Holiday makers and first-time pilots want a small flying camera that lives in a coat pocket or handbag, comes out in seconds, and streams its picture to a phone. We need a foldable camera quadcopter for them, styled like a sports car, with lit headlamps. It must hold its place indoors without satellite signals. Beginners will fly it into walls, land it on sand and grass, and pick it up by whatever sticks out. Fingers, hair and sand must stay out of the drive, and no wire may show. A broken blade must be replaceable at home with a small screwdriver. The battery must come out without tools and charge from the USB Micro-B leads that we already pack.

We mould thermoplastics and assemble small electrical goods. Our tool room builds no mould with more than three side slides. Assembly is by hand at benches, with screwdrivers and small presses, and leaves no time for fitting or adjusting.

| Target or limit | Value |
|---|---|
| Yearly volume | 200,000 |
| Folded, to fit our pouch | at most 155 x 110 x 62 mm |
| Open, over the rotor tips | at most 320 x 320 mm |
| Take-off mass, with no payload beyond its cameras | at most 135 g |
| Supply | 3.7 V nominal |
| Full lift at 3.7 V | 0.45 N a rotor |
| Hover on one charge | 0.17 h (10 minutes) |
| Push at a rotor to fold or unfold it | 0.5 to 2 N |
| Main camera's view, set by hand | level to straight down |
| Drop onto a wooden floor | 0.85 m, still fit to fly |
| Factory cost, without the hand controller | at most 13 euros |

**Design reasoning**

## What the limits mean in the air

At 135 g the craft weighs 1.32 N. Four rotors at 0.45 N lift 1.8 N, 1.36 times that. This is enough to climb and correct, with little to waste.

The ideal power for a lift T over a disc A is T^1.5 / √(2ρA). A 115 mm rotor needs 1.9 W at full lift, and one half as wide needs 3.8 W. Ten minutes on a small cell therefore calls for wide, slow rotors, and these have to fold.

## Getting 287 mm into a pouch

| Question | Taken | Rejected | Why it loses |
|---|---|---|---|
| Arms | front pair folds aft, rear pair forward, on two levels | all four on one level | the folded front pods would stand 12 mm from the rear hinges, where pod and barrel need 10 + 5.5 = 15.5 mm |
| Rotors | two hinged blades each | rigid two-blade rotor laid along the body | reaches 58 mm past the folded hubs at both ends, 86 + 115 = 201 mm in all; the limit is 155 |
| Drive | brushed coreless motor with one gear stage | same motor, direct | a rotor needs about 4.5 mN m; the motor peaks at 1.19 |
| | | brushless motors | each needs a three-phase controller, which the 13 euros will not carry |

The rear hubs end 27.3 mm above the floor, so the front pods start at 28 mm. The front legs are then 28 mm long, and when folded they stand in the way of the rear arms. The front arms must open first. I accept that order as the price of the narrow fold.

Open, the rotor axes stand 165 to 171 mm apart across and 158 mm along. The tips span about 287 x 273 mm.

## Drive: a faster winding for the last of the lift

I estimate 45 g of lift at 7,750 rpm. Ten teeth driving 45 give 4.5 to 1, so the motor turns at 34,900 rpm and takes about 1.8 A. A motor that runs at 50,000 rpm unloaded and stalls at 6 A then needs 3.7 × 34,900/50,000 + 1.8 × 0.62 = 3.7 V. That uses up the full nominal voltage for 0.44 N.

I therefore take a winding a twentieth faster, with 52,500 rpm unloaded and 6.6 A stalled. For 0.45 N the rotor turns at 7,830 rpm and the motor at 35,200. It takes 1.8 × 1.02 × 1.05 = 1.93 A and needs 3.7 × 35,200/52,500 + 1.93 × 0.56 = 3.56 V. That leaves 0.14 V for all else. A rear motor's two leads are about 0.2 m long each, and in 28 AWG, at 0.213 Ω/m, they take 2 × 0.2 × 0.213 × 1.93 = 0.16 V. At 3.7 V the rear rotors therefore still fall just short of 0.45 N, and lift falls further as the cell sags.

The 8 x 16 mm can stands shaft down, 8.25 mm from the rotor shaft. Its sleeve and the bearing tower belong to one moulding with a web between them, which holds the gear centres without adjustment. The 1.47 mm rotor shaft runs in two bronze bushes at 10 mm centres. A cup with a closed floor covers the gears. Rotor wash enters through the pod's roof, passes the can and leaves through slots under the beam, away from the teeth. Bare, the 2 mm slot in the roof would let hair and sand in, so a mesh with openings of 0.2 mm lies in it, and another behind the slots under the beam. Glue doesn't hold on the polypropylene cover, so the mesh there is polypropylene too and is welded in. The cup hangs on a hook in a window 3.9 mm wide, which the hook fills but for 0.15 mm a side; a 6 mm window would leave 1.2 mm.

## Arms that click, with no metal pin

A steel pin would cost a part and block the way for the leads. I mould hollow 7.5 mm trunnions instead, trapped between body halves. Their 5.4 mm bore passes a motor plug 5.3 mm across, so folding only twists the wires. Full lift puts 0.45 × 75 = 34 N mm on each hinge.

A loose acetal leaf clicks into notches in the barrel. It is 6.9 x 1.1 mm on supports 20 mm apart, which gives about 12.4 N/mm. Leaving a notch bends it 0.68 mm, or 8.4 N. On a 55° flank at 5.5 mm radius that makes 66 mN m, or 0.9 N at the rotor. Friction of 0.2 raises it to 1.4 N.

## Cameras and holding position

The nose camera tilts on two 4 mm pegs. An O-ring on each gives the friction, and ribs on the chassis stop it level and looking down. Its axis lies 15.5 mm up, so the lower edge swings 1.9 mm clear of the floor. A second camera in the belly watches the ground; with the barometer and inertial sensor it replaces satellite signals.

## Battery, boards and wiring

A wired cell behind a door would leave the user handling a bare pouch and a loose plug. The 0.8 Ah cell gets its own case, which slides out of the tail and carries its charger and Micro-B socket. The blade plug is rated 10 A against a peak of 8.5 A.

The flight board lies under the power button and the video board in the belly. Motor leads run inside the arms to keyed plugs, and each camera has a ribbon. The nose camera's crosses about 10 mm in the open between camera and chin, so it runs in a flat black sleeve, 0.5 mm thick, which bends with it and leaves the air inlet there open. A mesh on the belly's floor hides the Wi-Fi aerial from below. The battery's rails are solid down to the floor: arches under them would need openings through it, and the rear motors' leads would show there. The processor holds a blocked motor to 2 A and cuts all four after 0.3 s.

## Materials at 200,000 a year

| Pieces | Material | Process | What it asks of the shape |
|---|---|---|---|
| Canopy, trim, bumper, chassis, belly, arms, camera shells, battery case | ABS | injection moulding | walls mostly 0.9 to 1 mm, 0.75° draft on most sides |
| Arm covers with front legs, blades | PP | injection moulding | thin sections; tough and light where the craft hits things |
| Hub yoke and plate, pinions | PA6 | injection moulding | flat parting, small gates |
| Main gears, detent leaves | acetal | injection moulding | all teeth in one mould half |
| Headlamp lenses | PC | injection moulding | a hollow that leaves about 1.35 mm over the lamp |
| Rotor shafts | stainless steel 304 | cold heading, knurling, grinding | a head that carries the lift into the gear |
| Boards | FR4 | etched and reflowed | |
| Barometer pad | foam | die cutting | |

The battery tray needs the most side slides: three, for the port and the two rows of snap windows. Motors, bushes, cameras, cell, connectors, O-rings, mesh and 26 tapping screws of 1.4 mm are bought.

## Order on the bench

1. Press pinions on motors and gears on shafts; press the bushes into each arm, stick the mesh into its roof, press in the motor, insert the shaft, and press on the hub yoke against an anvil, with a 0.2 mm feeler for the end float.
2. Weld the mesh into the cover with a hot stamp in a small press, lay the leads, hook the cover on, swing it up and screw it.
3. Close the camera round the belly's pegs; stick the mesh on the belly's floor; fit flow camera and video board.
4. Set the rear leaves and arms in the belly, fit their blades, and screw on the chassis with its bumper.
5. Set the front leaves and arms, then flight board, plugs, lamps and lenses.
6. Screw on the canopy, fit the front blades, and slide in the battery.

For service, one screw on top of each hub frees its blades.

## Check against the brief

The changes asked for below, to the arms and their covers, the hubs, the motors' leads or winding, the cell and the air inlet, are not in the model that follows yet; they hold up its release.

| Target | Verdict |
|---|---|
| Folded size | met: 137 x 97 x 55 mm, limit 155 x 110 x 62 |
| Open size | met: 287 x 273 mm, limit 320 x 320 |
| Mass | to be tested: estimates run from 106 g to about 122 g, to which the stronger arms, a larger cell and any thicker leads will add |
| Full lift | missed on paper and to be tested: 0.45 N needs 3.56 V at the motor and 0.16 V for a rear motor's leads, 3.72 V in all, and the switch, shunt and contacts take more. Thicker leads or a winding faster still have to be worked out. The motor now draws 1.93 A; the motor plugs and the processor allow 2 A |
| Hover 0.17 h | to be tested: at 122 g about 4.3 A, so 0.8/4.3 = 0.19 h to empty; at 135 g about 0.16 h, a miss. As the arms gain mass, a larger cell has to be worked out |
| Folding push | to be tested: 0.9 to 1.4 N, depending on friction; the leaf stays bent 0.4 mm in its notch, and the push left after it relaxes has to be worked out |
| Camera view | met: 0 to 90° |
| Battery and charging | met: latch and Micro-B socket; 0.8/0.3 = 2.7 h at least |
| Drop | missed on paper and to be tested: 135 g falls with 0.135 × 9.81 × 0.85 = 1.1 J, and an arm that lands first and yields at 10 N would have to give up to 1.1/10 m = 110 mm. The arms need thicker walls at the root and a tougher plastic than ABS; both have to be worked out, and add mass |
| Supply | met: one 3.7 V cell |
| Holding its place indoors | to be tested |
| Fingers, hair and sand | missed: fingers stay out, but under each rear hinge the cover's strip ends 6.5 mm from the axis and the belly's ear 5.4 mm, which leaves 6.5 − 5.4 = 1.1 mm open into the beam for hair and sand. The strip must reach in over the ear. On a folded front arm the strip stops 5 mm from the axis and leaves 33.6 − 28.5 = 5.1 mm open beside the deck's edge; it must reach farther in too. Under each hub 21 − 20.7 = 0.3 mm is open to the turning stem and upper bush, and needs an overlapping collar. The mesh in the arms' air slots has openings of 0.2 mm, and the cover's window leaves (3.9 − 3.6)/2 = 0.15 mm on each side of its hook. Finer grains can still pass. The mesh in the roof has threads of 0.1 mm and is (0.2/0.3)² = 44% open; that under the beam has threads of 0.15 mm and is (0.2/0.35)² = 33% open. The motors' cooling has to be tested too, with the mesh clean and dusty |
| No wire showing | missed: the gaps under the hinges show the motor leads until the covers' strips close them. With the camera looking down, the chin's air inlet shows the grey link cable and the rear motors' leads, which need a black screen. The nose camera's ribbon runs in its black sleeve, and black mesh backs the air slots under the beams and in the belly, which would otherwise show the motor leads and the Wi-Fi aerial. The boards' cooling behind the belly's mesh has to be tested |
| Blade change | met: one screw a hub |
| Sand and grass | open: the rear blades' lower edges turn about 21 mm above the ground, and longer grass stops them. The buyer must say how long it is; the rear pods may need legs |
| Walls and handling | not shown: lifted by one arm, the craft puts 1.32 N on it; a hit at flying speed has to be worked out with the stronger arms |
| Phone picture, headlamps | to be tested: Wi-Fi and two lamp boards are fitted |
| Side slides | met: three at most |
| Cost | not costed; brushed motors, moulded hinges and loose leaves serve it, but parts and labour must be added up against the 13 euros before release |
| Volume | to be tested in a pilot run: our plastic pieces are all moulded, and each hub yoke is pressed home against the 0.2 mm feeler, which takes up the tolerances without adjusting; the run must show that this keeps pace |

Weak spots:
- An arm may yield at its root under a push of about 10 N on the pod, an estimate still to be tested.
- The motors are stopped by firmware. Pulling the battery is the only hard disconnect.

design.py (build123d, millimetres) builds the pieces and their assembly, and ends with product, the parts list, where each made piece names the folder of its shop programs. Its other words: bodies: what moves as one, the first standing still; joins: how the copies of a body hold; joints: a tree, each at 0 in the pose drawn; after: joints that move first; holds_by: the pair that keeps a setting, or hand, or load; flexible: thin and springy; stops: copies that meet at the end of a range; couples: gears, screws, belts and cables; cables: drawn only; order: each copy with the way it comes from, and how far; show: about six seconds of the product at work; comes_out: pulls right out; bends: pressed aside as the other moves; limbs: a latch, tab or flap that bends as part of its piece; yearly: how many are made in a year; spec: the ratings, loads, sizes and flows of such a product; drives: what moves each axis; tools: tool points with their payload; balances: it walks, flies, swims or balances. Part 1 of 3:

FILE: design.py
"""Foldable camera quadcopter, folded. The nose points to -y; the craft's left side is +x."""
import functools
import math
from types import SimpleNamespace

from build123d import *


# Mouldings
WALL, STOUT_WALL = 0.9, 1.0  # the second where a wall is loaded or hard to fill
DRAFT = 0.75  # degrees
PLAY = 0.1  # between mouldings that move, a side
LEAD_IN = 0.3

# Tapping screws, their bosses and the wells that sink their heads
SCREW_D, SCREW_HEAD_D, SCREW_HEAD_H = 1.4, 2.7, 1.16
LONG_SCREW, SHORT_SCREW = 5, 4
PILOT_D, CLEAR_D, COUNTERBORE_D = 1.12, 1.6, 3.2
BOSS_D, WELL_D, SPIGOT = 3.2, 5.4, 0.8

# Levels of the body
FLOOR_Z = 5  # underside of the belly
SEAM_Z = 13.5  # belly meets chassis
DECK_Z, DECK_TOP = 30.2, 31.2
NOSE_Z, MOUTH_Z = 34.5, 35.6  # the canopy's edge along the fenders and over the mouth
EAVES_Z = 38.5  # the canopy's edge over the arms
NOTCH_REACH = 14.3  # from the front hinge to the notch in the fender, along the opened arm
FLANGE_Z = 37.4
BODY_X, BAY_X = 18.4, 17.2  # half widths of the lower body and the battery bay
CHIN_Y, WAIST_Y, HIP_Y, TAIL_Y = -39, -7.3, 38, 60.5

# Canopy
CANOPY_WALL, GROOVE = 0.92, 0.2  # of the roof
# Its edge in plan: x, y, corner radius, and the lean of the side that follows
CANOPY_PLAN = [(0, -67.4, 0, 1.5), (18.6, -58.9, 0, 1.5), (24.5, -54.9, 0, 1.5), (27.4, -51.5, 0, 1.5), (30.7, -41, 25, 1.5), (30.7, -10, 0, 6),
               (22.9, -2, 0, 12), (22.3, 16, 40, 12), (18.2, HIP_Y, 0, 12), (18.2, TAIL_Y, 5, 12)]
# Its roof: each section lies at y + sweep * x, and gives (x, z) on the ridge, in the bonnet, under and on the bonnet's step, on two creases, and twice on the fender
FENDER_FRONT = [(11.8, 46.2), (19.2, 45.2), (27, 46.2), (29.4, 42.8), (31.6, 33)]
NOSE_SECTIONS = [
    (-72, 0.45, [(0, 33.8), (5.3, 34), (10.6, 34), (12.7, 32.8), (15, 33.2), (22.8, 33.6), (26.8, 32), (31.6, 27)]),
    (-66, 0.45, [(0, 37.3), (5.5, 37.8), (11, 38.2), (12.5, 37.1), (15.2, 38.3), (24.2, 37.9), (27.7, 36), (31.6, 29.5)]),
    (-59, 0.43, [(0, 41.2), (5.7, 42), (11.3, 42.8), (12.6, 41.8), (16.8, 42.3), (25.8, 42.3), (28.6, 39.4), (31.6, 31.5)]),
    (-51.2, 0.4, [(0, 45.1), (5.6, 45.7), (11.1, 46.2), *FENDER_FRONT])]
SHOULDER = [(0, 52.9), (14, 51.9), (26.2, 49.6), (26.8, 49.4), (27.5, 49.2), (28.9, 48.9), (30.3, 45.6), (31.6, 36)]
ROOF_FALL = [(-10, 0), (3, 0.1), (16, 0.5), (29, 1.4), (41, 2.6), (52, 4.8), (63, 8.4)]  # y, and how far the shoulder's section has sunk there
ROOF_SECTIONS = [
    (-51.2, 0.4, [(0, 43.9), (5.6, 44.9), (11.1, 45.5), *FENDER_FRONT]),
    (-43.5, 0.3, [(0, 47), (8, 47.5), (15.9, 47.5), (16.5, 48.3), (21.2, 47.4), (27.6, 48.2), (29.7, 44.4), (31.6, 34)]),
    (-34.5, 0.18, [(0, 49.7), (10, 49.7), (20, 49.1), (20.7, 49.8), (23.2, 49.2), (27.9, 49.5), (29.9, 45.4), (31.6, 34.5)]),
    (-22.5, 0.06, [(0, 52), (12, 51.4), (24.2, 49.8), (24.8, 50.2), (26, 50), (28.3, 50.1), (30.1, 45.9), (31.6, 35.5)]),
    *[(y, 0, [(x, z - fall) for x, z in SHOULDER]) for y, fall in ROOF_FALL]]
SCOOP_X = 15.8  # foot of the inner wall of each side scoop
SCOOP_SECTIONS = [(20.3, -0.62, 49.4), (23, 0, 48.6), (35, 0, 47.1), (38, 0, 47.7), (50, 0, 46), (63, 0, 42.2)]  # y, sweep, floor
LAMP_WINDOW = [(18.3, -60.5), (24, -57), (26.5, -53.9), (25.1, -52.6), (25.7, -48.6), (27.3, -38.6, 0.5), (21.6, -48.6)]
LENS_WALL = 1.35
LENS_TIP_GAP = 0.5  # its rear tip ends so much short, which leaves room in the window for its gate's scar
LENS_HOLLOW = [(17, -58.2), (26.5, -51.2), (28.5, -38), (17, -38)]
LENS_EYE, LENS_EYE_D, LENS_RELIEF = (24.1, -48.6), 2.4, 0.25  # the projector's ring, and the flutes ahead of it
LENS_FLUTES = [[(21.7, -54.6), (24.4, -53.7), (24.4, -53), (22.7, -53.6), (24.2, -51.4), (23.6, -51)],
               [(20.6, -57.7), (21.2, -57.5), (22.3, -55.5), (21.7, -55.5)], [(23, -56.5), (23.6, -56.2), (24.6, -54.6), (24, -54.6)]]
LAMP_SPIKE = [(15.5, -55.4), (22.2, -49), (25.9, -41.6)]
MIDDLE_GROOVE = [(1.7, -50.2), (0.5, -36), (0.45, -22)]
SIDE_GROOVE = [(10.6, -45.8), (10, -38.2), (8.7, -30.9), (7, -21.8)]
GROOVE_W = 1.0
BUTTON_Y, BUTTON_D, BUTTON_SLOT, BUTTON_NECK, BUTTON_ROOT = 4.4, 8, 0.6, 4.6, 5.6  # the root lies so far behind the centre
SWITCH_Y, PIP_Y, PIP_GAP = 2.9, 2, 0.3  # the switch, and the pip under the button
CHANNEL = [(3.9, 17), (6.8, 23.5), (5.4, 40), (5, 57)]  # the sunken strip along the back, which the trim lines
CHANNEL_DEPTH, TRIM_LIP = 1.3, 1.2
TRIM_INSIDE = [(3.9, 56), (3.9, 40), (4.3, 25.5), (2.2, 20.6)]
TRIM_PEGS, TRIM_PEG_D = [(0, 18.8), (5.3, 25.5), (-5.3, 25.5)], 1.3
NOSE_SCREW, TAIL_SCREW = (25.2, -37.5), (10, 53)

# Bumper, lenses and lamps
BUMPER_Z, LIP_TOP, SILL_Z, BUMPER_END = 28.6, 29.5, 31.6, -42.6
BUMPER_LIP = [(0, -67.4), (10.9, -62.9), (14.9, -64), (24, -58.9), (28.4, -51.8), (30.6, BUMPER_END)]
BUMPER_SILL = [(0, -65.3), (10.9, -61.2), (14.9, -59.8), (23.6, -55.6), (27.6, -51.5), (30.5, BUMPER_END)]
BUMPER_MOUTH = [(0, -63.2), (17.5, -56.9), (24.3, -54.7), (27.4, -51.4), (30.4, BUMPER_END)]
SLAT, SLAT_Z = [(0, -64.4), (11, -60.4), (11, -59.15), (0, -63.1)], 33.4  # across the mouth
FANG_FOOT = [(17.6, -59.2), (23.8, -58.7), (26.8, -53), (17.4, -55.5)]
FANG_TOP = [(18.6, -58.7), (25.6, -53.3), (24.6, -52.6), (18.2, -55.6)]
FANG_CORE = [(19, -57.9), (22.4, -57.5), (23.8, -55), (19, -56.2)]
BUMPER_GAP = [(6.5, -59, 1), (7, -51.2, 1), (13, -51.2, 1), (13.5, -54.5, 1), (21, -53, 2), (26, BUMPER_END + 1)]  # in its floor
BUMPER_PEG, LENS_PEG, PEG_D, GLUE_GAP = (10, -54), (23.2, -49.6), 2, 0.1
DECK_LEDGE = 1
LAMP_AT, LAMP_BOARD = (20.5, -44.2), 8

# Rotor drive; heights from the underside of the pod
MODULE, PINION_TEETH, WHEEL_TEETH, SHIFT, DEDENDUM = 0.3, 10, 45, 0.4, 1.4
BACKLASH = 0.07  # all taken off the wheel's teeth, so that the pinion's keep a land of 0.3 module
MOTOR_X = MODULE * (PINION_TEETH + WHEEL_TEETH) / 2
MOTOR_D, MOTOR_L, MOTOR_SHAFT_D, MOTOR_SHAFT_L, MOTOR_H = 8, 16, 0.8, 2.5, 3.7  # the can's front face is at MOTOR_H
MOTOR_SEAT_L, SEAT_RIBS, SEAT_RIB_D = 8, 6, 0.8
MOTOR_CRUSH, BUSH_CRUSH = 0.1, 0.05  # the ribs of a seat stand so much closer than what they grip
PINION_H, PINION_W, PINION_BORE = 1.5, 1.7, 0.77  # the motor's shaft stands out of it, and its gate's scar clears the cup's floor
WHEEL_H, WHEEL_W, WHEEL_HUB_D, WHEEL_HUB_L, WHEEL_RIM_D, WHEEL_BORE, SPOKES = 1.5, 1.6, 3.6, 3.9, 10.6, 1.52, 6
SHAFT_D, SHAFT_TOP, SHAFT_HEAD_D, SHAFT_HEAD_H, SHAFT_FOOT_D, SHAFT_FOOT_L = 1.47, 21.4, 2.4, 0.5, 1.6, 3
BUSH_BORE, BUSH_D, BUSH_L, BUSH_PROUD = 1.5, 3, 2, 0.2
LOWER_BUSH_H, UPPER_BUSH_H, TOWER_D, HUB_WELL_D = 5.5, 15.5, 5, 4.2

# Arms: x runs from the rotor to the hinge, y outward
POD_R, NECK_X, NECK_R, POD_EDGE, CUP_EDGE = 10, 8.55, 6, 2.6, 3
POD_TOP = 20.7
SNOUT_X, SNOUT_R = -6.3, 6.4
BROW_X, BROW_R, BROW_TOP, BROW_EDGE = -3.8, 7.2, 18, 2
SNOUT_RISE = 22  # degrees, of the cup's underside
POD_FLAT, TIP_SEAM, NECK_SEAM, SEAM_STEP_X, CUP_END = 11.2, 10.6, 7.9, 2, 12.3
BEAM_Y, SPINE_Y, SPINE_RISE = 4.7, 3.9, 4.1
BARREL_R, BARREL_H, BEAM_EDGE = 5.5, 7, 0.8
TRUNNION_D, TRUNNION_BORE = 7.5, 5.4  # the bore passes a motor's plug, 5.3 across its corners
HINGE_D, HINGE_BOSS_D, REAR_EYE_D = 7.62, 9.8, 10.6  # of the sockets' mouths; the upper ones taper as their trunnions do
WIRE_SLOT, BARREL_WALL = 2, 1.1
# Detent: a leaf on two supports, whose bump rests on one flank of a notch and so presses the arm against its stop
LEAF_X, LEAF_T, LEAF_SPAN, LEAF_END, LEAF_H = 16.9, 1.1, 20, 1, 6.9
BUMP_R, BUMP_CATCH, BUMP_PRELOAD = 0.4, 0.45, 0.4  # it lies BUMP_CATCH deep in the notch, and is bent BUMP_PRELOAD there
NOTCH_FLANK, NOTCH_DEPTH, NOTCH_FLOOR = 55, 1, 0.6  # degrees, depth, and the width of its floor
REAR_STOP = (5.5, 8.5)  # from the hinge, along the opened arm; the folded front leg stands just beyond
CANOPY_SLIT, CANOPY_GUSSETS = 235, (135, 180)  # degrees round the upper socket of a front hinge
LUG_AT, LUG_D, LUG_TOP, SLEEVE_D, LUG_PEG_D = (10.4, 6.4), 2.4, 14.7, 3.5, 1.2
GUARD_LUG_AT, GUARD_LUG_D, GUARD_LUG_TOP = (-9.2, 4.7), 2.8, 16.1
HOOK_W, HOOK_END, BARB, CATCH_H, CATCH_W, CATCH_SILL = 3.6, 5.7, 0.8, 8, 3.9, 5.55
COVER_SCREWS, STRIP_T = (20, 46), 0.85
MOTOR_RESTS, REST_PLAY = (45, 85), 0.04  # degrees round the can, to both sides
ROOF_VENT, STRIP_VENTS = (4.4, 11.2, 2), (26.5, 33, 39.5)  # x, length and width; x
MESH_T, MESH_SINK, MESH_RIM, STRIP_MESH, STRIP_MESH_T = 0.2, 0.3, 0.4, (20, 6.8), 0.3  # the mesh over the air slots, drawn without its weave
SHOULDER_LINE = [(54, 12.7, 14), (36, 13, 60), (CUP_END + PLAY, 14.2)]  # top of the beam's side, from the root's ramp to the pod
SPINE = [(10, 13), (19, 12.8), (29, 12.3), (39, 11.7), (47, 11.2), (52, 10.3), (55.5, 8), (58, 5.2)]  # x, height of the centre of its ellipse
RAMP_X = 58.5
LEG_TOP, LEG_TIP = (-4.4, 11.4, 5.6), (-3, 4.9, 3.9)  # middle, length, width
FRONT = SimpleNamespace(hinge=(25, -17.5), heading=0, opens=125, level=28, pivot=(74.5, -6), keel=1.4, root=3.3, step=(53.5, 59), inner=(46, 20),
                        outer=(64.3, 14), trunnions=(2.3, 5), leg=True)
REAR = SimpleNamespace(hinge=(25, 46.5), heading=6, opens=120, level=0, pivot=(76, -1.5), keel=2.6, root=6.4, step=(59.5, 66), inner=(60, 20),
                       outer=(72, 8), trunnions=(3, 3), leg=False)
LEG_L = FRONT.level

# Rotors
YOKE_H, YOKE_T, EYE_T, PLATE_T, PLATE_RIB = 21, 2.1, 2, 2, 0.7
PIVOT_X, HUB_R, POST_D, HUB_BOSS_D, RING_D, MIDDLE_RING_D = 7.25, 3.6, 3, 4.4, 3.2, 4.3
PIN_D, PIN_L, STEM_D, STEM_L, STEM_BORE = 1.6, 1.2, 3.3, 3.4, 1.4  # the pins on the yoke's posts, and its stem
BLADE_T = 0.74
BLADE_LEAD = [(2.6, 3.2), (4.4, 5.4), (10, 6.4), (20, 5.9), (34, 4.4), (49.8, 2.5)]  # along the span, toward the leading edge
BLADE_TRAIL = [(49.3, -6), (36, -6.7), (24, -7.9), (14, -9.3), (8.5, -8.2), (4.4, -5.4), (2.6, -3.2)]
BLADE_TIP = (50.3, -4)
# The pitch rises slowly from the root, so that a folded blade's trailing edge passes over the pod's roof.
BLADE_PITCH = [(0, 0, 0), (5, 3, 0.002), (10, 8, 0.004), (15, 12.5, 0.005), (22, 16, 0.007), (32, 15.5, 0.008), (42, 14, 0.007), (52, 13, 0.006)]  # span, degrees, camber
BLADE_CLOSE = 6.5  # degrees past square at which two folded blades meet
BLADE_STOP = 108  # degrees from open at which a blade meets the hub

# Camera: x across, y up and z forward from its tilt axis
# The axis lies high and far forward, so that the face's lower edge swings 1.9 clear of the floor
TILT_Y, TILT_Z, TILT = -55, 15.5, 90
CAMERA_FACE = [(10.6, -11.7, 1.2), (11.3, 0.5, 4), (14.9, 8, 1), (12.3, 11.2, 1)]
CAMERA_FRONT, CAMERA_BACK, CAMERA_DRAFT, CAMERA_POCKET = 7.2, 6.3, 4, 2
LOWER_POCKET = [(9.5, -10.6, 0.8), (10.2, -0.7, 0.6), (0, 2.1, 0.6), (-10.2, -0.7, 0.6), (-9.5, -10.6, 0.8)]
UPPER_POCKET = [(0.7, 3.2, 0.6), (10.3, 0.6, 0.6), (13.6, 7.9, 0.8), (11.8, 10.1, 0.8), (0.7, 10.1, 0.6)]
LENS_Y, DUMMY_AT = -4.7, (7.3, 6)
MODULE_W, MODULE_T, MODULE_LENS_D, MODULE_LENS_L = 8.5, 2.6, 6.4, 1.5  # camera modules
CHEEK_Y, CHEEK_Z, CHEEK_IN, CHEEK_OUT, CHEEK_R, CHEEK_END, CHEEK_FOOT, CHEEK_WALL = -52, 12, 16.2, 23, 5.3, -32, 4.3, 1.0
PIVOT_IN, PIVOT_OUT, PIVOT_R = 15, 17, 4.6  # the disc on each cheek that carries its peg
TILT_PEG_D, TILT_PEG_END, RING_CORD, RING_SEAT_D = 4, 11.4, 1, 5.65  # for an O-ring 4 x 1
RIBBON_W, RIBBON_Z, TILT_STOP_X = 12.5, 20.5, 8.1

# Belly and chassis
CHIN_SCREW, HIP_SCREW = (12, -33.5), (21.6, 56.7)
CHIN_GAP, CHIN_GAP_Z = 13.6, BUMPER_Z  # behind the camera: its ribbon and the cooling air enter here
EAR = [(BAY_X, HIP_Y), (21, HIP_Y), (30.2, 43.2, 2), (30.2, 49, 2), (26.8, 53), (24.6, TAIL_Y, 1.5), (BAY_X, TAIL_Y)]
EAR_TOP, EAR_PLATE_Z = 21, 5.1
EAR_DIMPLE, DIMPLE_D = (0.65, 17.4), 1.8  # how far along the ear's slanting side, and how high
FLOW_Y = -22
FOOT_AT, FOOT = (15.7, 53), (2.2, 6)
BELLY_VENTS = [*[(x, y, 16) for x in (1.5, 4.5, 7.5, 10.5) for y in (1, 19, 39.5)], *[(x, FLOW_Y, 16) for x in (7.5, 10.5, 13.5)],
               *[(x, y, length) for x in (1.5, 4.5) for y, length in ((-33, 7), (-12, 7), (53.5, 8))]]  # x, y, length; and their mirror images
BELLY_VENT_W = 2
BELLY_MESH = [(9, -37), (9, -30.5), (15.3, -30.5), (15.3, -13.2), (12.6, -13.2), (12.6, 58.6)]  # between the chin's wells and the rails
DECK_VENTS = [(-27.5, 19, 18), (-24.5, 30, 11), (19.5, 32, 24), (42.5, 32, 12), (33, 18, 16), (8, 18, 16), (8, 32, 14), (48, 13, 9), (-12.6, 10, 8),
              (-59, 13, 12)]  # y, width, length
LAMP_VENTS, WIRE_WINDOW = [(4.2, -45.3, 6.4), (11.6, -45.3, 5.6)], (10.6, -12.6)  # x, y, width
RAIL_X, RAIL_START, RAIL_RIBS = 13.6, 0.3, (1.5, 18, 35.5)  # the rails that the battery slides on, from the tail's sill, and their ribs
CLIP_X, CLIP_W, CLIP_Z = 15.1, 1.3, 10.5  # slots beside the rails, which hold the rear motors' leads
GUIDE_Y, GUIDE_PLAY = (0, 5, 9), 0.15  # lands in the bay, with a ramp, that centre the battery before its plug enters

# Boards and battery
BOARD_T = 0.8
FLIGHT_Y, FLIGHT_Z, FLIGHT_SIZE, FLIGHT_HOLE, BOARD_HOLE_D = 16, 35, (30, 42), (12.3, 18.3), 1.7
VIDEO_Y, VIDEO_Z, VIDEO_SIZE, VIDEO_HOLE = 10, 9.4, (24, 44), (9.3, 19.3)
SWITCH_W, SWITCH_H, SWITCH_BODY_H, SWITCH_TRAVEL = 6, 9.5, 3.5, 0.25
SOCKET_X, SOCKET_Y = 12.4, {"front": -12, "rear": -6.2, "lamp": -0.4, "video": 7}  # on the flight board
VIDEO_SOCKET, NOSE_RIBBON, FLOW_RIBBON, WIFI_AT = (9.2, -12.6), (0, -3), (0, -16.6), (0, 9.2)  # on the video board
BATTERY_PAD, BAROMETER_AT, ANTENNA_PAD, LAMP_PAD = (2.5, -19.2), (-11.6, 8), (-8, 18.6), (1.4, -1.7)
PAD_SIZE, PAD_R, PAD_T = 5, 1, 3  # foam over the barometer
WIRE_PITCH, SOCKET_W, SOCKET_H, PLUG_H, LINK_POLES = 1.25, 3.2, 4.2, 5.4, 5  # Molex PicoBlade
PACK_Y, PACK_Z, PACK_X, PACK_L, PACK_H, CAP_L = -1.5, 18.5, 16.7, 70.1, 11.5, 8
CELL, CELL_Y, TAPE, TAPE_T = (30, 42, 8), 8, (20, 30), 0.5  # pouch cell 803040
BULKHEAD_Y = CELL_Y + CELL[1] + 0.4  # it shuts the cell off from the latch and the charger
LATCH_W, LATCH_ROOT, LATCH_BARB_Y, LATCH_BARB, LATCH_SWING, LATCH_NOTCH = 22, BULKHEAD_Y + WALL, 60.2, 0.8, 8.5, 3
SNAPS, SNAP_W, SNAP_L, SNAP_BARB, GRIP_RIBS = (4.4, 57.5), 4, 7.5, 0.4, (64.4, 66.4, 68.4)  # the lid's hooks lie ahead of the cell and behind it
POWER_W, POWER_L, POWER_H, POWER_Z, POWER_PITCH, POWER_PLUG_L, POWER_FUNNEL = 9, 6, 5, 26.5, 5, 4, 0.6
CHARGER_SIZE, CHARGER_Z, CHARGE_LAMP_X, CHARGER_PADS = (20, 13), 2, 6.6, [(7.6, -4.6), (-7.6, -4.6), (-7.6, -2)]  # plus, minus, thermistor
USB_W, USB_L, USB_H = 7.5, 5, 2.5  # USB Micro-B receptacle


# ---------------------------------------------------------------- shapes that the pieces share
UP = (Align.CENTER, Align.CENTER, Align.MIN)


def outline(corners):
    """A face from its corners, (x, y) or (x, y, radius), anticlockwise."""
    turns = []
    for before, corner, after in zip([corners[-1], *corners], corners, [*corners[1:], corners[0]]):
        p, radius = Vector(corner[:2]), corner[2] if len(corner) > 2 else 0
        u, v = (Vector(before[:2]) - p).normalized(), (Vector(after[:2]) - p).normalized()
        reach = radius / math.tan(math.radians(u.get_angle(v)) / 2) if radius else 0
        turns.append((p + u * reach, -u, p + v * reach))
    return joined(turns)


def joined(turns):
    """A face from arcs (start, heading, end), with a straight line from each to the next."""
    edges = []
    for (start, heading, end), (following, _, _) in zip(turns, [*turns[1:], turns[0]]):
        if (end - start).length > 1e-6:
            edges.append(Edge.make_tangent_arc(start, heading, end))
        edges.append(Edge.make_line(end, following))
    return Face(Wire(edges))


def tangent(a, b):
    """The straight run of a belt from circle a to circle b, each (x, y, radius); a negative radius lies outside the belt."""
    span = Vector(b[:2]) - Vector(a[:2])
    angle = math.atan2(span.Y, span.X) - math.asin((b[2] - a[2]) / span.length)
    left = Vector(-math.sin(angle), math.cos(angle))
    return Vector(a[:2]) - left * a[2], Vector(b[:2]) - left * b[2]


def belt(circles):
    """The face inside a belt laid anticlockwise round circles."""
    runs = [tangent(a, b) for a, b in zip(circles, [*circles[1:], circles[0]])]
    return joined([(end, end - start, following) for (start, end), (following, _) in zip([runs[-1], *runs], runs)])


def whole(half):
    """The corners of a symmetric outline from those of its +x half."""
    return [*half, *[(-c[0], *c[1:]) for c in reversed(half) if c[0]]]


def inset(corners, by):
    """The corners of an outline whose sides are moved in, all alike or each by its own amount."""
    moves, points, moved = by if isinstance(by, list) else [by] * len(corners), [Vector(c[:2]) for c in corners], []
    for k, p in enumerate(points):
        u, v = (p - points[k - 1]).normalized(), (points[(k + 1) % len(points)] - p).normalized()
        turn = u.cross(v).Z
        q = p + (v * moves[k - 1] - u * moves[k]) / turn
        radius = corners[k][2] if len(corners[k]) > 2 else 0
        moved.append((q.X, q.Y, radius and max(radius - math.copysign(1, turn) * moves[k], 0.3)))
    return moved


def block(x0, x1, y0, y1, radius=0):
    return outline([(x0, y0, radius), (x1, y0, radius), (x1, y1, radius), (x0, y1, radius)])


def straight(face, z0, z1):
    return Solid.extrude(Pos(0, 0, z0) * face, (0, 0, z1 - z0))


def drafted(face, z0, z1, widest=None, angle=DRAFT):
    """The face drawn from z0 to z1, its sides leaning in on either side of the level where it has its true size."""
    widest = z0 if widest is None else widest
    halves = []
    for low, high in [(z0, widest), (widest, z1)] if z0 < widest < z1 else [(z0, z1)]:
        prism = straight(face, low, high)
        sides = [f for f in prism.faces() if abs(f.normal_at().Z) < 0.5]
        halves.append(prism.draft(sides, Plane.XY.offset(widest), angle if low >= widest else -angle))
    return halves[0].fuse(halves[1]) if halves[1:] else halves[0]


def across(face, plane, reach=60):
    """A side view drawn through to both sides of its plane."""
    return Solid.extrude(plane.offset(-reach) * face, plane.z_dir * 2 * reach)


def ruled(*levels):
    """A faceted solid through (corners, z) levels."""
    return Solid.make_loft([(Pos(0, 0, z) * outline(corners)).outer_wire() for corners, z in levels], ruled=True)


def turned(at, profile):
    """A round solid standing at (x, y), from its (diameter, z) steps."""
    section = outline([(0, profile[0][1]), *[(d / 2, z) for d, z in profile], (0, profile[-1][1])])
    return Pos(*at) * Solid.revolve(Plane.XZ * section, 360, Axis.Z)


def post(at, d, tip, root):
    """A drafted post or core pin, d across at its tip."""
    return turned(at, [(d, tip), (d + 2 * abs(root - tip) * math.tan(math.radians(DRAFT)), root)])


def peg(at, d, tip, root):
    """A plain peg with a lead-in at its tip."""
    return turned(at, [(d - 2 * LEAD_IN, tip), (d, tip + math.copysign(LEAD_IN, root - tip)), (d, root)])


def seat(at, d, mouth, floor):
    """A plain hole with a lead-in at its mouth."""
    return turned(at, [(d + 2 * LEAD_IN, mouth), (d, mouth + math.copysign(LEAD_IN, floor - mouth)), (d, floor)])


def socket(at, d, mouth, floor):
    """A drafted hole, d across at its floor, with a lead-in at its mouth."""
    wide = d + 2 * abs(floor - mouth) * math.tan(math.radians(DRAFT))
    return turned(at, [(wide + 2 * LEAD_IN, mouth), (wide, mouth + math.copysign(LEAD_IN, floor - mouth)), (d, floor)])


def hinge_socket(at, mouth, floor):
    return socket(at, HINGE_D - 2 * (floor - mouth) * math.tan(math.radians(DRAFT)), mouth, floor)


def pilot(at, mouth, floor):
    return turned(at, [(SCREW_D, mouth), (PILOT_D + PLAY / 2, mouth + math.copysign(LEAD_IN, floor - mouth)), (PILOT_D - PLAY / 2, floor)])


def well(at, floor, level):
    """The tube that rises from a floor to take a boss at that level."""
    return post(at, WELL_D, level + SPIGOT, floor)


def well_bore(at, floor, level):
    """Its inside: room for the screw's head, the screw's hole, and the socket that locates the boss."""
    head, mouth = level - WALL, COUNTERBORE_D + 2 * (level - floor) * math.tan(math.radians(DRAFT))
    return turned(at, [(mouth, floor - 0.01), (COUNTERBORE_D, head), (CLEAR_D, head), (CLEAR_D, level), (BOSS_D + PLAY, level),
                       (BOSS_D + 3 * PLAY, level + SPIGOT + 0.01)])


def pair(*shapes, plane=Plane.YZ):
    return [*shapes, *[s.mirror(plane) for s in shapes]]


def gear_outline(teeth, shift, backlash=0.0):
    """Involute teeth of 20 degrees; the first one stands on +x."""
    pressure, pitch = math.radians(20), MODULE * teeth / 2
    base, tip, root = pitch * math.cos(pressure), pitch + MODULE * (1 + shift), pitch - MODULE * (DEDENDUM - shift)
    involute = lambda a: math.tan(a) - a
    half = lambda r: (MODULE * (math.pi / 2 + 2 * shift * math.tan(pressure)) - backlash) / (2 * pitch) + involute(pressure) - involute(math.acos(min(base / r, 1)))
    polar = lambda r, a: Vector(r * math.cos(a), r * math.sin(a))
    radii, step, edges = (root, (max(root, base) + tip) / 2, tip), 2 * math.pi / teeth, []
    for k in range(teeth):
        rise, fall = [polar(r, k * step - half(r)) for r in radii], [polar(r, k * step + half(r)) for r in reversed(radii)]
        edges += [Edge.make_three_point_arc(*rise), Edge.make_line(rise[-1], fall[0]), Edge.make_three_point_arc(*fall),
                  Edge.make_line(fall[-1], polar(root, (k + 1) * step - half(root)))]
    return Face(Wire(edges))


# ---------------------------------------------------------------- where the arms lie
def arm_place(arm, side):
    """The place of a folded arm: its origin is under the rotor."""
    way = 1 if arm is FRONT else -1
    return Pos(side * arm.hinge[0], arm.hinge[1], arm.level) * Rot(0, 0, -90 * way + side * arm.heading) * Pos(-arm.pivot[0],
            -side * way * arm.pivot[1])


def arm_point(arm, side, x, y, z=0, opened=0):
    """A point of an arm (y outward) in the body's frame, with the arm opened by so many degrees."""
    way = side if arm is FRONT else -side
    hinge, point = Vector(side * arm.hinge[0], arm.hinge[1]), (arm_place(arm, side) * Pos(x, way * y, z)).position
    return hinge + (point - hinge).rotate(Axis.Z, -way * opened)


def arm_circles(arm, wall=0.0, barrel_wall=0.0, start=CUP_END + PLAY):
    """The beam, its flare and the barrel in plan."""
    (inner_x, inner_r), (outer_x, outer_r) = arm.inner, arm.outer
    return [(start, wall - BEAM_Y, 0), (inner_x, -BEAM_Y - inner_r, -inner_r - wall), (*arm.pivot, BARREL_R - barrel_wall),
            (outer_x, BEAM_Y - outer_r, outer_r - wall), (start, BEAM_Y - wall, 0)]


def open_stop(arm, along, clear=0.02):
    """A point of the face on which the opened left arm's outer flank stops, so far along from the hinge."""
    return tuple(arm_point(arm, 1, arm.pivot[0] - along, BEAM_Y + clear, opened=arm.opens))[:2]


def shut_stop(arm, y):
    """The point at y of the face on which the folded left arm's inner flank stops."""
    a, b = (arm_point(arm, 1, p.X, p.Y) for p in tangent(*arm_circles(arm)[1:3]))
    return a.X + (b.X - a.X) * (y - a.Y) / (b.Y - a.Y) - 0.02, y


# ---------------------------------------------------------------- canopy
def roof_wires(sections, depth, nose):
    """Sections of the roof's +x half, sunk square to the surface by depth (and by up to nose more under the grooves),
    and moved as far toward the nose so that its step keeps a wall."""
    wires = []
    for y, sweep, points in sections:
        drop = depth + nose * min(max((-4 - y) / 30, 0), 1)
        fall = min(max((-10 - y) / 70, 0.14 if y < 10 else 0), 0.56)  # the bonnet's slope toward the nose
        normals = [Vector(a[1] - b[1] + fall * sweep * (b[0] - a[0]), b[0] - a[0]).normalized() for a, b in zip(points, points[1:])]
        step = min(points[2][1], points[3][1])
        p = []
        for k, (x, z) in enumerate(points):
            before, after = normals[k - 1], normals[min(k, 6)]
            out = (before + after) / (1 + before.dot(after)) if k > 4 else Vector(0, 1.02 + (z - step) * 0.6 * (k in (2, 3)))
            x -= drop * out.X
            p.append(Vector(x, y + sweep * x - drop, z - drop * (fall + out.Y * math.hypot(1, fall) + out.X * sweep * fall)))
        feet = [Vector(p[7].X, p[7].Y, 15), Vector(0, p[0].Y, 15), p[0]]
        bonnet = Edge.make_spline(p[:3], parameters=[0, 0.5, 1])
        fender = Edge.make_spline(p[5:], parameters=[0, 0.35, 1])
        lines = lambda points: [Edge.make_line(a, b) for a, b in zip(points, points[1:])]
        wires.append(Wire([bonnet, *lines(p[2:6]), fender, *lines([p[7], *feet])]))
    return wires


@functools.cache
def roof(drop, nose=0.0):
    """All that lies under the canopy's top surface, less drop. The nose meets the bonnet in a crease."""
    halves = pair(Solid.make_loft(roof_wires(NOSE_SECTIONS, drop, nose)), Solid.make_loft(roof_wires(ROOF_SECTIONS, drop, nose)))
    return halves[0].fuse(*halves[1:]).solid()


def canopy_sides(wall, low, nose=0.0):
    """All that lies inside the canopy's leaning sides, less wall, and less nose more ahead of the bumper's end."""
    corners = whole([c[:3] for c in CANOPY_PLAN])
    sides = [(wall + nose * (c[1] < BUMPER_END), math.tan(math.radians(c[3]))) for c in CANOPY_PLAN]
    sides += sides[-2::-1]
    return ruled(*[(inset(corners, [moved + (z - EAVES_Z) * lean for moved, lean in sides]), z) for z in (low, 55)])


def scoop(wall):
    """The step along each side of the back."""
    wires = []
    for k, (y, sweep, floor) in enumerate(SCOOP_SECTIONS):
        x, z = SCOOP_X - wall * 0.6, floor - wall
        corners = [(x, z), (26, z - 0.8), (26, 58), (x - 3.4, 58), (x - 3.3, z + 4.6)]
        wires.append(Wire.make_polygon([(u, y + sweep * u - (wall * 1.2 if k == 0 else 0), v) for u, v in corners]))
    return Solid.make_loft(wires, ruled=True)


def under_back(depth):
    """All that lies deeper than depth under the ridge of the back."""
    ridge = [Vector(y, SHOULDER[0][1] - fall - depth) for y, fall in ROOF_FALL]
    feet = [ridge[-1], Vector(ridge[-1].X, 20), Vector(ridge[0].X, 20), ridge[0]]
    return across(Face(Wire([Edge.make_spline(ridge), *[Edge.make_line(a, b) for a, b in zip(feet, feet[1:])]])), Plane.YZ, 30)


def channel(wall):
    plan = inset(whole([*CHANNEL[:-1], (CHANNEL[-1][0], TAIL_Y + 1)]), -wall)
    return straight(outline(plan), 40, 56) - under_back(CHANNEL_DEPTH + wall)


def canopy_grooves():
    """In plan: three grooves in the bonnet, a spike at each lamp, and the power sign."""
    with BuildSketch() as grooves:
        add(outline([*SIDE_GROOVE[::-1], *[(x + GROOVE_W, y) for x, y in SIDE_GROOVE]]))
        add(outline(LAMP_SPIKE))
        mirror(about=Plane.YZ)
        add(outline(whole(MIDDLE_GROOVE)))
        with Locations((0, BUTTON_Y)):
            Circle(2.9)
            Circle(2.3, mode=Mode.SUBTRACT)
        with Locations((0, BUTTON_Y - 2.6)):
            Rectangle(2.4, 2, mode=Mode.SUBTRACT)
        with Locations((0, BUTTON_Y - 1.1)):
            Rectangle(0.6, 3.6)
    return grooves.sketch


def button_slot():
    """The slot that leaves the button on a springy neck; a finger bends it down onto the switch."""
    with BuildSketch() as slot:
        for grown, mode in ((BUTTON_SLOT, Mode.ADD), (0, Mode.SUBTRACT)):
            with Locations((0, BUTTON_Y)):
                Circle(BUTTON_D / 2 + grown, mode=mode)
                Rectangle(BUTTON_NECK + 2 * grown, BUTTON_ROOT, align=(Align.CENTER, Align.MIN), mode=mode)
    return slot.sketch


def eaves(rise=0.0):
    """All that lies under the canopy's edge."""
    notch = open_stop(FRONT, NOTCH_REACH)[1]
    return across(outline([(-90, 0), (90, 0), (90, EAVES_Z + rise), (notch, EAVES_Z + rise), (notch - 0.2, NOSE_Z + rise),
                           (BUMPER_END, NOSE_Z + rise), (-56, MOUTH_Z + rise), (-90, MOUTH_Z + rise)]), Plane.YZ)


def make_canopy():
    switch_top = FLIGHT_Z + BOARD_T + SWITCH_H
    (x, y), lip = FRONT.hinge, EAVES_Z - PLAY
    # The upper socket of a front hinge is tied to the side, and braced to the roof where the leg's load bears; one gusset keeps the detent's leaf down.
    with BuildPart() as tube:
        add([post((x, y), HINGE_BOSS_D + 2 * PLAY, lip, 54), drafted(block(x, 32, y - 3.2, y + 3.2), EAVES_Z, 54, 54)])
        add([Pos(x, y) * Rot(0, 0, angle) * drafted(block(0, x - LEAF_X + 0.3, -0.55, 0.55), lip, 54, lip, -0.5) for angle in CANOPY_GUSSETS])
        add([hinge_socket((x, y), lip, 54),  # the slit for the leads lies square to that load
             Pos(x, y) * Rot(0, 0, CANOPY_SLIT) * drafted(block(0, 6, -WIRE_SLOT / 2, WIRE_SLOT / 2), lip, 54)], mode=Mode.SUBTRACT)
    with BuildPart() as room:
        add(roof(CANOPY_WALL, GROOVE))
        add(canopy_sides(STOUT_WALL, 30, GROOVE), mode=Mode.INTERSECT)
        add([*pair(scoop(CANOPY_WALL)), channel(STOUT_WALL)], mode=Mode.SUBTRACT)
        # hinge sockets, screw bosses, and the pip that presses the switch
        add(pair(tube.solid(), post(NOSE_SCREW, BOSS_D, NOSE_Z - SPIGOT, 54), post(TAIL_SCREW, BOSS_D, EAVES_Z, 54)), mode=Mode.SUBTRACT)
        add(post((0, PIP_Y), 1.6, switch_top + PIP_GAP, 54), mode=Mode.SUBTRACT)
    with BuildPart() as canopy:
        add(roof(0))
        add(canopy_sides(0, 32), mode=Mode.INTERSECT)
        add([*pair(scoop(0)), channel(0), eaves()], mode=Mode.SUBTRACT)
        add(room.part, mode=Mode.SUBTRACT)
        add(pair(post(NOSE_SCREW, BOSS_D, NOSE_Z - SPIGOT, NOSE_Z), tube.solid().split(Plane.XY.offset(EAVES_Z), Keep.BOTTOM)))
        add(pair(pilot(NOSE_SCREW, NOSE_Z - SPIGOT, NOSE_Z - SPIGOT + LONG_SCREW), pilot(TAIL_SCREW, EAVES_Z, EAVES_Z + LONG_SCREW)),
            mode=Mode.SUBTRACT)
        add(pair(straight(outline(LAMP_WINDOW), NOSE_Z - 1, 50)), mode=Mode.SUBTRACT)
        add([straight(face, 36, 55) - roof(GROOVE) for face in canopy_grooves().faces()], mode=Mode.SUBTRACT)
        add(straight(button_slot().face(), 49, 55), mode=Mode.SUBTRACT)
        add([turned(at, [(TRIM_PEG_D + GLUE_GAP, 47), (TRIM_PEG_D + GLUE_GAP, 54)]) for at in TRIM_PEGS], mode=Mode.SUBTRACT)
    return canopy.part


def make_trim():
    """Lines the channel in the canopy's back, with a raised lip in front."""
    edge = inset(whole(CHANNEL), PLAY)[:len(CHANNEL)]
    left = [*edge[:-1], (edge[-1][0], TRIM_INSIDE[0][1]), *TRIM_INSIDE]
    ridge = SHOULDER[0][1] - 0.8
    with BuildPart() as trim:
        add(straight(outline(whole(left)), 42, 55))
        add(under_back(0), mode=Mode.INTERSECT)
        lip_foot = whole([(3.7, 17.2), (6.5, 23.5), (6.4, 25), (4.4, 25), (2.3, 20.4)])
        lip_top = whole([(2.9, 18.6), (5.3, 23), (5.3, 23.4), (4.6, 23.4), (2.4, 19.8)])
        add(ruled((lip_foot, ridge - 0.6), (lip_top, ridge + TRIM_LIP)))
        add(under_back(CHANNEL_DEPTH), mode=Mode.SUBTRACT)
        add([peg(at, TRIM_PEG_D, ridge - 3.4, ridge - 0.7) for at in TRIM_PEGS])
    return trim.part


def lens():
    plan = outline(inset(LAMP_WINDOW, PLAY))
    with BuildPart() as lens:
        add(straight(plan, NOSE_Z, 50) - eaves())
        add(straight(block(0, 40, plan.bounding_box().max.Y - LENS_TIP_GAP, 0), NOSE_Z, 50), mode=Mode.SUBTRACT)
        add(roof(GROOVE), mode=Mode.INTERSECT)
        add(canopy_sides(PLAY, 32), mode=Mode.INTERSECT)
        add(roof(GROOVE + LENS_WALL) & straight(outline(LENS_HOLLOW), 30, 50), mode=Mode.SUBTRACT)
        eye = Pos(*LENS_EYE) * Face(Wire.make_circle(LENS_EYE_D / 2), [Wire.make_circle(LENS_EYE_D / 2 - 0.6)])
        add([straight(face, 36, 50) - roof(GROOVE + LENS_RELIEF) for face in (eye, *map(outline, LENS_FLUTES))], mode=Mode.SUBTRACT)
        add(peg(LENS_PEG, PEG_D, DECK_TOP, 41) & roof(GROOVE + LENS_WALL / 2))
    return lens.part


def make_left_lens():
    return lens()


def make_right_lens():
    with BuildPart() as right:
        mirror(lens(), about=Plane.YZ)
    return right.part


def deck_nose(gap):
    """The deck's edge inside the bumper, or with no gap the bumper's inside."""
    return [c[:2] for c in inset(whole(BUMPER_MOUTH), WALL + PLAY + gap)[:len(BUMPER_MOUTH)]]


def chevron(half):
    """A band across the middle, from its +x half: two corners of its front edge, then two of its back."""
    front, front_end, back_end, back = half
    return outline([front, front_end, back_end, back, (-back_end[0], back_end[1]), (-front_end[0], front_end[1])])


def under_slat():
    """The opening in the bumper's floor through which the mould forms the slat."""
    return drafted(chevron([*SLAT[:2], *[(x, y - PLAY) for x, y in SLAT[2:]]]), BUMPER_Z - 1, SLAT_Z, SLAT_Z, -0.5)


def make_bumper():
    fang = ConvexPolyhedron([*[(*at, LIP_TOP) for at in FANG_FOOT], *[(*at, MOUTH_Z) for at in FANG_TOP]])
    with BuildPart() as bumper:
        add(straight(outline(whole(BUMPER_LIP)), BUMPER_Z, LIP_TOP))
        add(ruled((whole(BUMPER_LIP), LIP_TOP), (whole(BUMPER_SILL), SILL_Z)))
        add(drafted(outline(whole(BUMPER_MOUTH)), SILL_Z, MOUTH_Z))
        add(pair(fang))
        add(eaves(), mode=Mode.INTERSECT)
        add(under_slat(), mode=Mode.SUBTRACT)
        add(straight(chevron(SLAT), SLAT_Z, SLAT_Z + WALL))
        inside = deck_nose(0)
        add(drafted(outline(whole([*inside, (inside[-1][0], BUMPER_END + 1)])), DECK_Z, MOUTH_Z + 1, DECK_Z, -DRAFT), mode=Mode.SUBTRACT)
        add(straight(outline(whole(BUMPER_GAP)), BUMPER_Z - 1, DECK_TOP), mode=Mode.SUBTRACT)
        recess = outline(inset(whole([*inside, (inside[-1][0], BUMPER_END + 3)]), DECK_LEDGE))  # the deck lies on a ledge and two pads
        add(drafted(recess, BUMPER_Z + STOUT_WALL, DECK_Z, DECK_Z) - pair(post(BUMPER_PEG, 2 * PEG_D, DECK_Z, BUMPER_Z)), mode=Mode.SUBTRACT)
        add(pair(ruled((FANG_CORE, BUMPER_Z), (inset(FANG_CORE, 0.1), SILL_Z))), mode=Mode.SUBTRACT)
        add(pair(peg(BUMPER_PEG, PEG_D, DECK_TOP + 2, DECK_Z)))
    return bumper.part


# ---------------------------------------------------------------- chassis and belly
def leaf_pocket(arm, outer_x):
    """The two pads that carry the ends of a detent's leaf, and the room that the leaf takes."""
    y, foot, reach = arm.hinge[1], arm.level + arm.root - PLAY, LEAF_SPAN / 2 + LEAF_END
    top = foot + BARREL_H + (PLAY if arm is FRONT else 2 * PLAY)
    pads = [block(LEAF_X - STOUT_WALL, outer_x, *sorted((y + s * LEAF_SPAN / 2, y + s * (reach + PLAY + WALL)))) for s in (-1, 1)]
    room = drafted(block(LEAF_X, LEAF_X + LEAF_T + 2 * PLAY, y - reach - PLAY, y + reach + PLAY), foot, top + 1, foot, -0.5)
    return [drafted(pad, foot if arm is FRONT else FLOOR_Z + WALL, top, top, -0.5) for pad in pads], room


def make_detent_leaf():
    """It lies flat; the bump stands up across its middle, with a lead-in at both ends."""
    tip = FRONT.hinge[0] - BARREL_R + BUMP_CATCH + BUMP_PRELOAD - LEAF_X
    with BuildPart() as leaf:
        with BuildSketch(Plane.XZ):
            add(belt([(-0.8, LEAF_T / 2, 0), (0.8, LEAF_T / 2, 0), (0, tip - BUMP_R, BUMP_R)]))
        extrude(amount=LEAF_H / 2, both=True)
        side = whole([(LEAF_H / 2, 0), (LEAF_H / 2, LEAF_T), (LEAF_H / 2 - PLAY, tip - 0.6), (LEAF_H / 2 - 0.7, tip + PLAY)])
        add(across(outline(side), Plane.YZ), mode=Mode.INTERSECT)
        Box(LEAF_SPAN + 2 * LEAF_END, LEAF_H, LEAF_T, align=UP)
    return leaf.part


def plug_window():
    """In the deck; it locates the battery's plug, which hangs from the flight board."""
    side, back = POWER_W / 2 + PLAY / 2, PACK_Y - PLAY / 2
    plan = whole([(side, PACK_Y - POWER_PLUG_L - 1.5 * PLAY), (side, back), (side - 1, back), (side - 1, back + 5)])  # narrower for its blades
    return ruled((plan, DECK_Z), (plan, DECK_TOP - LEAD_IN), (inset(plan, -LEAD_IN), DECK_TOP))


def ear_dimple():
    a, b = Vector(EAR[1][:2]), Vector(EAR[2][:2])
    side = Plane(a + (b - a) * EAR_DIMPLE[0] + Vector(0, 0, EAR_DIMPLE[1]), z_dir=(b - a).cross(Vector(0, 0, 1)))
    return side * turned((0, 0), [(DIMPLE_D, 0.1), (DIMPLE_D - 1, -0.2)])


def before_hip(shape):
    return shape.split(Plane.XZ.offset(-HIP_Y), Keep.TOP)


def behind_hip(shape):
    return shape.split(Plane.XZ.offset(-HIP_Y), Keep.BOTTOM)

def make_chassis():
    rear_x, rear_y = REAR.hinge
    side_x = CANOPY_PLAN[4][0]
    nose, corner, heel = deck_nose(PLAY), open_stop(FRONT, NOTCH_REACH), open_stop(FRONT, -1)
    fender = [(BUMPER_MOUTH[-1][0], BUMPER_END + PLAY), (side_x, -37), corner]
    pads, leaf_room = leaf_pocket(FRONT, LEAF_X + LEAF_T + 2 * PLAY + WALL)
    with BuildPart() as chassis:
        # the tub: it parts at the flange in the middle, and at its lower edge behind
        add(before_hip(drafted(block(-BODY_X, BODY_X, CHIN_Y, TAIL_Y, 2), SEAM_Z, DECK_TOP, FLANGE_Z)))
        add(before_hip(drafted(block(-BODY_X, BODY_X, WAIST_Y, TAIL_Y), DECK_TOP, FLANGE_Z, FLANGE_Z)))
        add(behind_hip(drafted(block(-BODY_X, BODY_X, 0, TAIL_Y), SEAM_Z, DECK_TOP)))
        add(behind_hip(drafted(block(-BODY_X, BODY_X, 0, TAIL_Y, CANOPY_PLAN[-1][2]), DECK_TOP, EAVES_Z, SEAM_Z)))
        add(straight(outline(whole([shut_stop(FRONT, WAIST_Y), shut_stop(FRONT, -3), *[c[:3] for c in CANOPY_PLAN[6:9]]])), FLANGE_Z, EAVES_Z))
        add(straight(outline(whole([*nose[:-1], (nose[-1][0], BUMPER_END + PLAY), *fender, (side_x, -16, 6), (27.5, -11, 6), (BODY_X, WAIST_Y)])),
                     DECK_Z, DECK_TOP))
        # ears over the rear hinges
        ear_room = drafted(outline(inset([(BODY_X - WALL, HIP_Y), *EAR[1:-1], (BODY_X - WALL, TAIL_Y)], WALL + PLAY)), SEAM_Z, EAR_TOP - WALL)
        ear_room -= [post(REAR.hinge, HINGE_D + 2 * WALL + PLAY, SEAM_Z, EAR_TOP),
                     drafted(block(rear_x, 32, HIP_Y, rear_y + 5.5), SEAM_Z, EAR_TOP, EAR_TOP)]
        add(pair(drafted(outline(EAR), SEAM_Z, EAR_TOP) - ear_room - ear_dimple()))
        # battery bay below the deck, board room above it
        add(drafted(block(-BAY_X, BAY_X, CHIN_Y + WALL + 0.3, TAIL_Y + 5, 1), SEAM_Z, DECK_Z, SEAM_Z, 0.5), mode=Mode.SUBTRACT)
        add(drafted(block(0.2 - BAY_X, BAY_X - 0.2, -14, TAIL_Y - STOUT_WALL - 0.4, 3.6), DECK_TOP, EAVES_Z, EAVES_Z), mode=Mode.SUBTRACT)
        add(drafted(block(STOUT_WALL - BODY_X, BODY_X - STOUT_WALL, HIP_Y + 1.5, TAIL_Y - 2), SEAM_Z, DECK_Z), mode=Mode.SUBTRACT)
        add(drafted(block(STOUT_WALL - BODY_X, BODY_X - STOUT_WALL, WAIST_Y + 1.5, HIP_Y - 1.5), DECK_TOP, EAVES_Z, EAVES_Z), mode=Mode.SUBTRACT)
        guide = [(BODY_X - 0.6, GUIDE_Y[0]), (BODY_X - 0.6, GUIDE_Y[2]), (BAY_X - 0.2, GUIDE_Y[2]), *[(PACK_X + GUIDE_PLAY, y) for y in GUIDE_Y[1::-1]]]
        add(pair(drafted(outline(guide), SEAM_Z, DECK_Z, DECK_Z, 0.5)))
        # walls behind the bumper, whose slanting faces stop the opened front arms
        wall = [*fender, heel]
        add(pair(drafted(outline([*wall, *[c[:2] for c in inset([*wall, (10, BUMPER_END + PLAY)], WALL + PLAY)[3:0:-1]],
                                  (wall[0][0] - WALL - PLAY, wall[0][1])]), DECK_TOP, NOSE_Z)))
        add(pair(drafted(outline([open_stop(FRONT, 12.5, 1.2), open_stop(FRONT, 12.5), heel, open_stop(FRONT, -1, 1.2)]), DECK_TOP, EAVES_Z - PLAY)))
        add(pair(*pads))
        add(pair(leaf_room), mode=Mode.SUBTRACT)
        # hinge sockets, and ways for leads, ribbon and air
        boss_foot = FRONT.level + FRONT.root - FRONT.trunnions[0]
        add(pair(post(FRONT.hinge, HINGE_BOSS_D, boss_foot, DECK_Z)))
        add(pair(seat(FRONT.hinge, HINGE_D, DECK_TOP, boss_foot), hinge_socket(REAR.hinge, SEAM_Z, EAR_TOP - WALL)), mode=Mode.SUBTRACT)
        add(pair(drafted(block(BAY_X - 1, rear_x, rear_y - 1.3, rear_y + 1.3), SEAM_Z, EAR_TOP - WALL - 0.5)), mode=Mode.SUBTRACT)
        add([drafted(block(-CHIN_GAP / 2, CHIN_GAP / 2, CHIN_Y - 1, CHIN_Y + 2), SEAM_Z, CHIN_GAP_Z, CHIN_GAP_Z, -DRAFT), plug_window()],
            mode=Mode.SUBTRACT)
        with BuildSketch(Plane.XY.offset(DECK_Z)):
            with Locations(*[(s * WIRE_WINDOW[0], WIRE_WINDOW[1]) for s in (-1, 1)]):
                RectangleRounded(8, 8, 1.5)
            for y, width, length in DECK_VENTS:
                with Locations((0, y)):
                    RectangleRounded(width, length, 3)
            for x, y, width in LAMP_VENTS:
                with Locations((x, y), (-x, y)):
                    RectangleRounded(width, 10.4, 2)
            with Locations((0, PACK_Y + LATCH_BARB_Y - 1.9)):
                Rectangle(7, 4)  # the battery's latch catches here
        extrude(amount=DECK_TOP - DECK_Z, mode=Mode.SUBTRACT)
        # screws for canopy, belly and flight board
        board = [(FLIGHT_HOLE[0], FLIGHT_Y + s * FLIGHT_HOLE[1]) for s in (-1, 1)]
        add(pair(well(NOSE_SCREW, DECK_TOP, NOSE_Z - SPIGOT), well(TAIL_SCREW, DECK_TOP, EAVES_Z), post(CHIN_SCREW, BOSS_D, SEAM_Z, DECK_Z),
                 post(HIP_SCREW, BOSS_D, SEAM_Z - SPIGOT, EAR_TOP - WALL / 2),
                 *[post(at, BOSS_D, FLIGHT_Z, DECK_TOP) for at in board]))
        add(pair(well_bore(NOSE_SCREW, DECK_Z, NOSE_Z - SPIGOT), well_bore(TAIL_SCREW, DECK_Z, EAVES_Z),
                 pilot(CHIN_SCREW, SEAM_Z, SEAM_Z + LONG_SCREW),
                 pilot(HIP_SCREW, SEAM_Z - SPIGOT, SEAM_Z - SPIGOT + LONG_SCREW), *[pilot(at, FLIGHT_Z, DECK_TOP) for at in board]),
            mode=Mode.SUBTRACT)
        # sockets for the pegs of bumper and lenses, slots for the lamp boards
        add(pair(post(BUMPER_PEG, PEG_D + 2 * WALL, DECK_TOP + 2, DECK_TOP), post(LENS_PEG, PEG_D + 2 * WALL, DECK_TOP + 2.8, DECK_TOP)))
        add(pair(seat(BUMPER_PEG, PEG_D + GLUE_GAP, DECK_Z, DECK_TOP + 2), seat(LENS_PEG, PEG_D + GLUE_GAP, DECK_TOP + 2.8, DECK_TOP)),
            mode=Mode.SUBTRACT)
        with BuildSketch(Plane.XY.offset(DECK_TOP)):
            with Locations(*[(s * LAMP_AT[0], LAMP_AT[1] - BOARD_T / 2) for s in (-1, 1)]):
                Rectangle(LAMP_BOARD + 2 * WALL + PLAY, BOARD_T + 2 * WALL)
                Rectangle(LAMP_BOARD + PLAY, BOARD_T + PLAY, mode=Mode.SUBTRACT)
                Rectangle(LAMP_BOARD - 1.6, 2 * BOARD_T + 2 * WALL, mode=Mode.SUBTRACT)
        extrude(amount=2.8)
        # two ribs stop the camera's back: level with their front edges, looking down with their undersides
        rib = block(TILT_STOP_X - WALL / 2, TILT_STOP_X + WALL / 2, TILT_Y + CAMERA_BACK + 0.02, CHIN_Y + 0.5)
        add(pair(drafted(rib, TILT_Z + CAMERA_BACK, DECK_Z, TILT_Z + CAMERA_BACK, -0.5) - straight(block(0, 20, -70, TILT_Y + CAMERA_BACK), 0, DECK_Z)))
    return chassis.part


def cheek():
    """One of the two hollow arms that carry the camera."""
    side = belt([(CHEEK_Y, CHEEK_Z, CHEEK_R), (-40, CHEEK_FOOT, 0), (CHEEK_END, CHEEK_FOOT, 0), (CHEEK_END - 0.3, CHEEK_Z + CHEEK_R, 0)])
    hollow = outline([(-55.3, 20), (-55.1, 10.4), (-52.5, 7.9), (-40, CHEEK_FOOT + CHEEK_WALL),
                      (CHEEK_END - 1.6, CHEEK_FOOT + CHEEK_WALL), (CHEEK_END - 1.3, 20)])
    with BuildPart() as cheek:
        add(Pos((CHEEK_IN + CHEEK_OUT) / 2, 0) * across(side, Plane.YZ, (CHEEK_OUT - CHEEK_IN) / 2 + 0.03))
        fillet([e for f in cheek.faces().filter_by(Axis.X) for e in f.edges() if e.center().Y < CHEEK_END - 1], 0.9)
        add(drafted(block(CHEEK_IN, CHEEK_OUT, -60, CHEEK_END), 0, 20, CHEEK_Z), mode=Mode.INTERSECT)
        rib = [drafted(block(0, 30, CHEEK_Y + 0.4, CHEEK_Y + 1.7), 6, CHEEK_Z + CHEEK_R - 0.6),
               drafted(block(0, BODY_X, CHIN_Y - PLAY, 0), CHEEK_FOOT, SEAM_Z)]
        add((across(hollow, Plane.YZ) & drafted(block(CHEEK_IN + CHEEK_WALL, CHEEK_OUT - CHEEK_WALL, -60, 0), 0, 20, CHEEK_Z + CHEEK_R,
                                                DRAFT).split(Plane.XY.offset(CHEEK_Z + CHEEK_R), Keep.BOTTOM)) - rib, mode=Mode.SUBTRACT)
        add(straight(block(0, BODY_X, CHIN_Y - PLAY, 0), SEAM_Z, 20), mode=Mode.SUBTRACT)
        axis = Pos(0, TILT_Y, TILT_Z) * Rot(0, 90, 0)
        add(axis * turned((0, 0), [(2 * PIVOT_R, PIVOT_IN - 1), (2 * PIVOT_R, PIVOT_OUT + 1)])
            & drafted(block(PIVOT_IN, PIVOT_OUT, -70, 0), 0, 30, TILT_Z))
        add(axis * peg((0, 0), TILT_PEG_D, TILT_PEG_END, PIVOT_IN + 0.5))
    return cheek.part


def make_belly_mesh():
    """It lies on the belly's floor, round the flow camera, the video board's posts and the holes for the driver."""
    with BuildPart() as mesh:
        with BuildSketch():
            add(outline(whole(BELLY_MESH)))
            with Locations((0, FLOW_Y)):
                Rectangle(MODULE_W + 2 * WALL + 5 * PLAY, MODULE_W + 2 * WALL + 5 * PLAY, mode=Mode.SUBTRACT)
            with Locations(*[(u * VIDEO_HOLE[0], VIDEO_Y + v * VIDEO_HOLE[1]) for u in (-1, 1) for v in (-1, 1)]):
                Circle(BOSS_D / 2 + 0.4, mode=Mode.SUBTRACT)
            with Locations(*[(s * TAIL_SCREW[0], TAIL_SCREW[1]) for s in (-1, 1)]):
                Circle(2.2, mode=Mode.SUBTRACT)
        extrude(amount=MESH_T)
    return mesh.part


def rear_stop():
    """The plan of the block that stops an opened rear arm."""
    near, far = REAR_STOP
    return [(*open_stop(REAR, near, -0.07), 0), (*open_stop(REAR, far, -0.07), 0.4), (EAR[-2][0] + 1.2, TAIL_Y - 1, 1), (EAR[-2][0] - 0.6, TAIL_Y - 1, 0)]
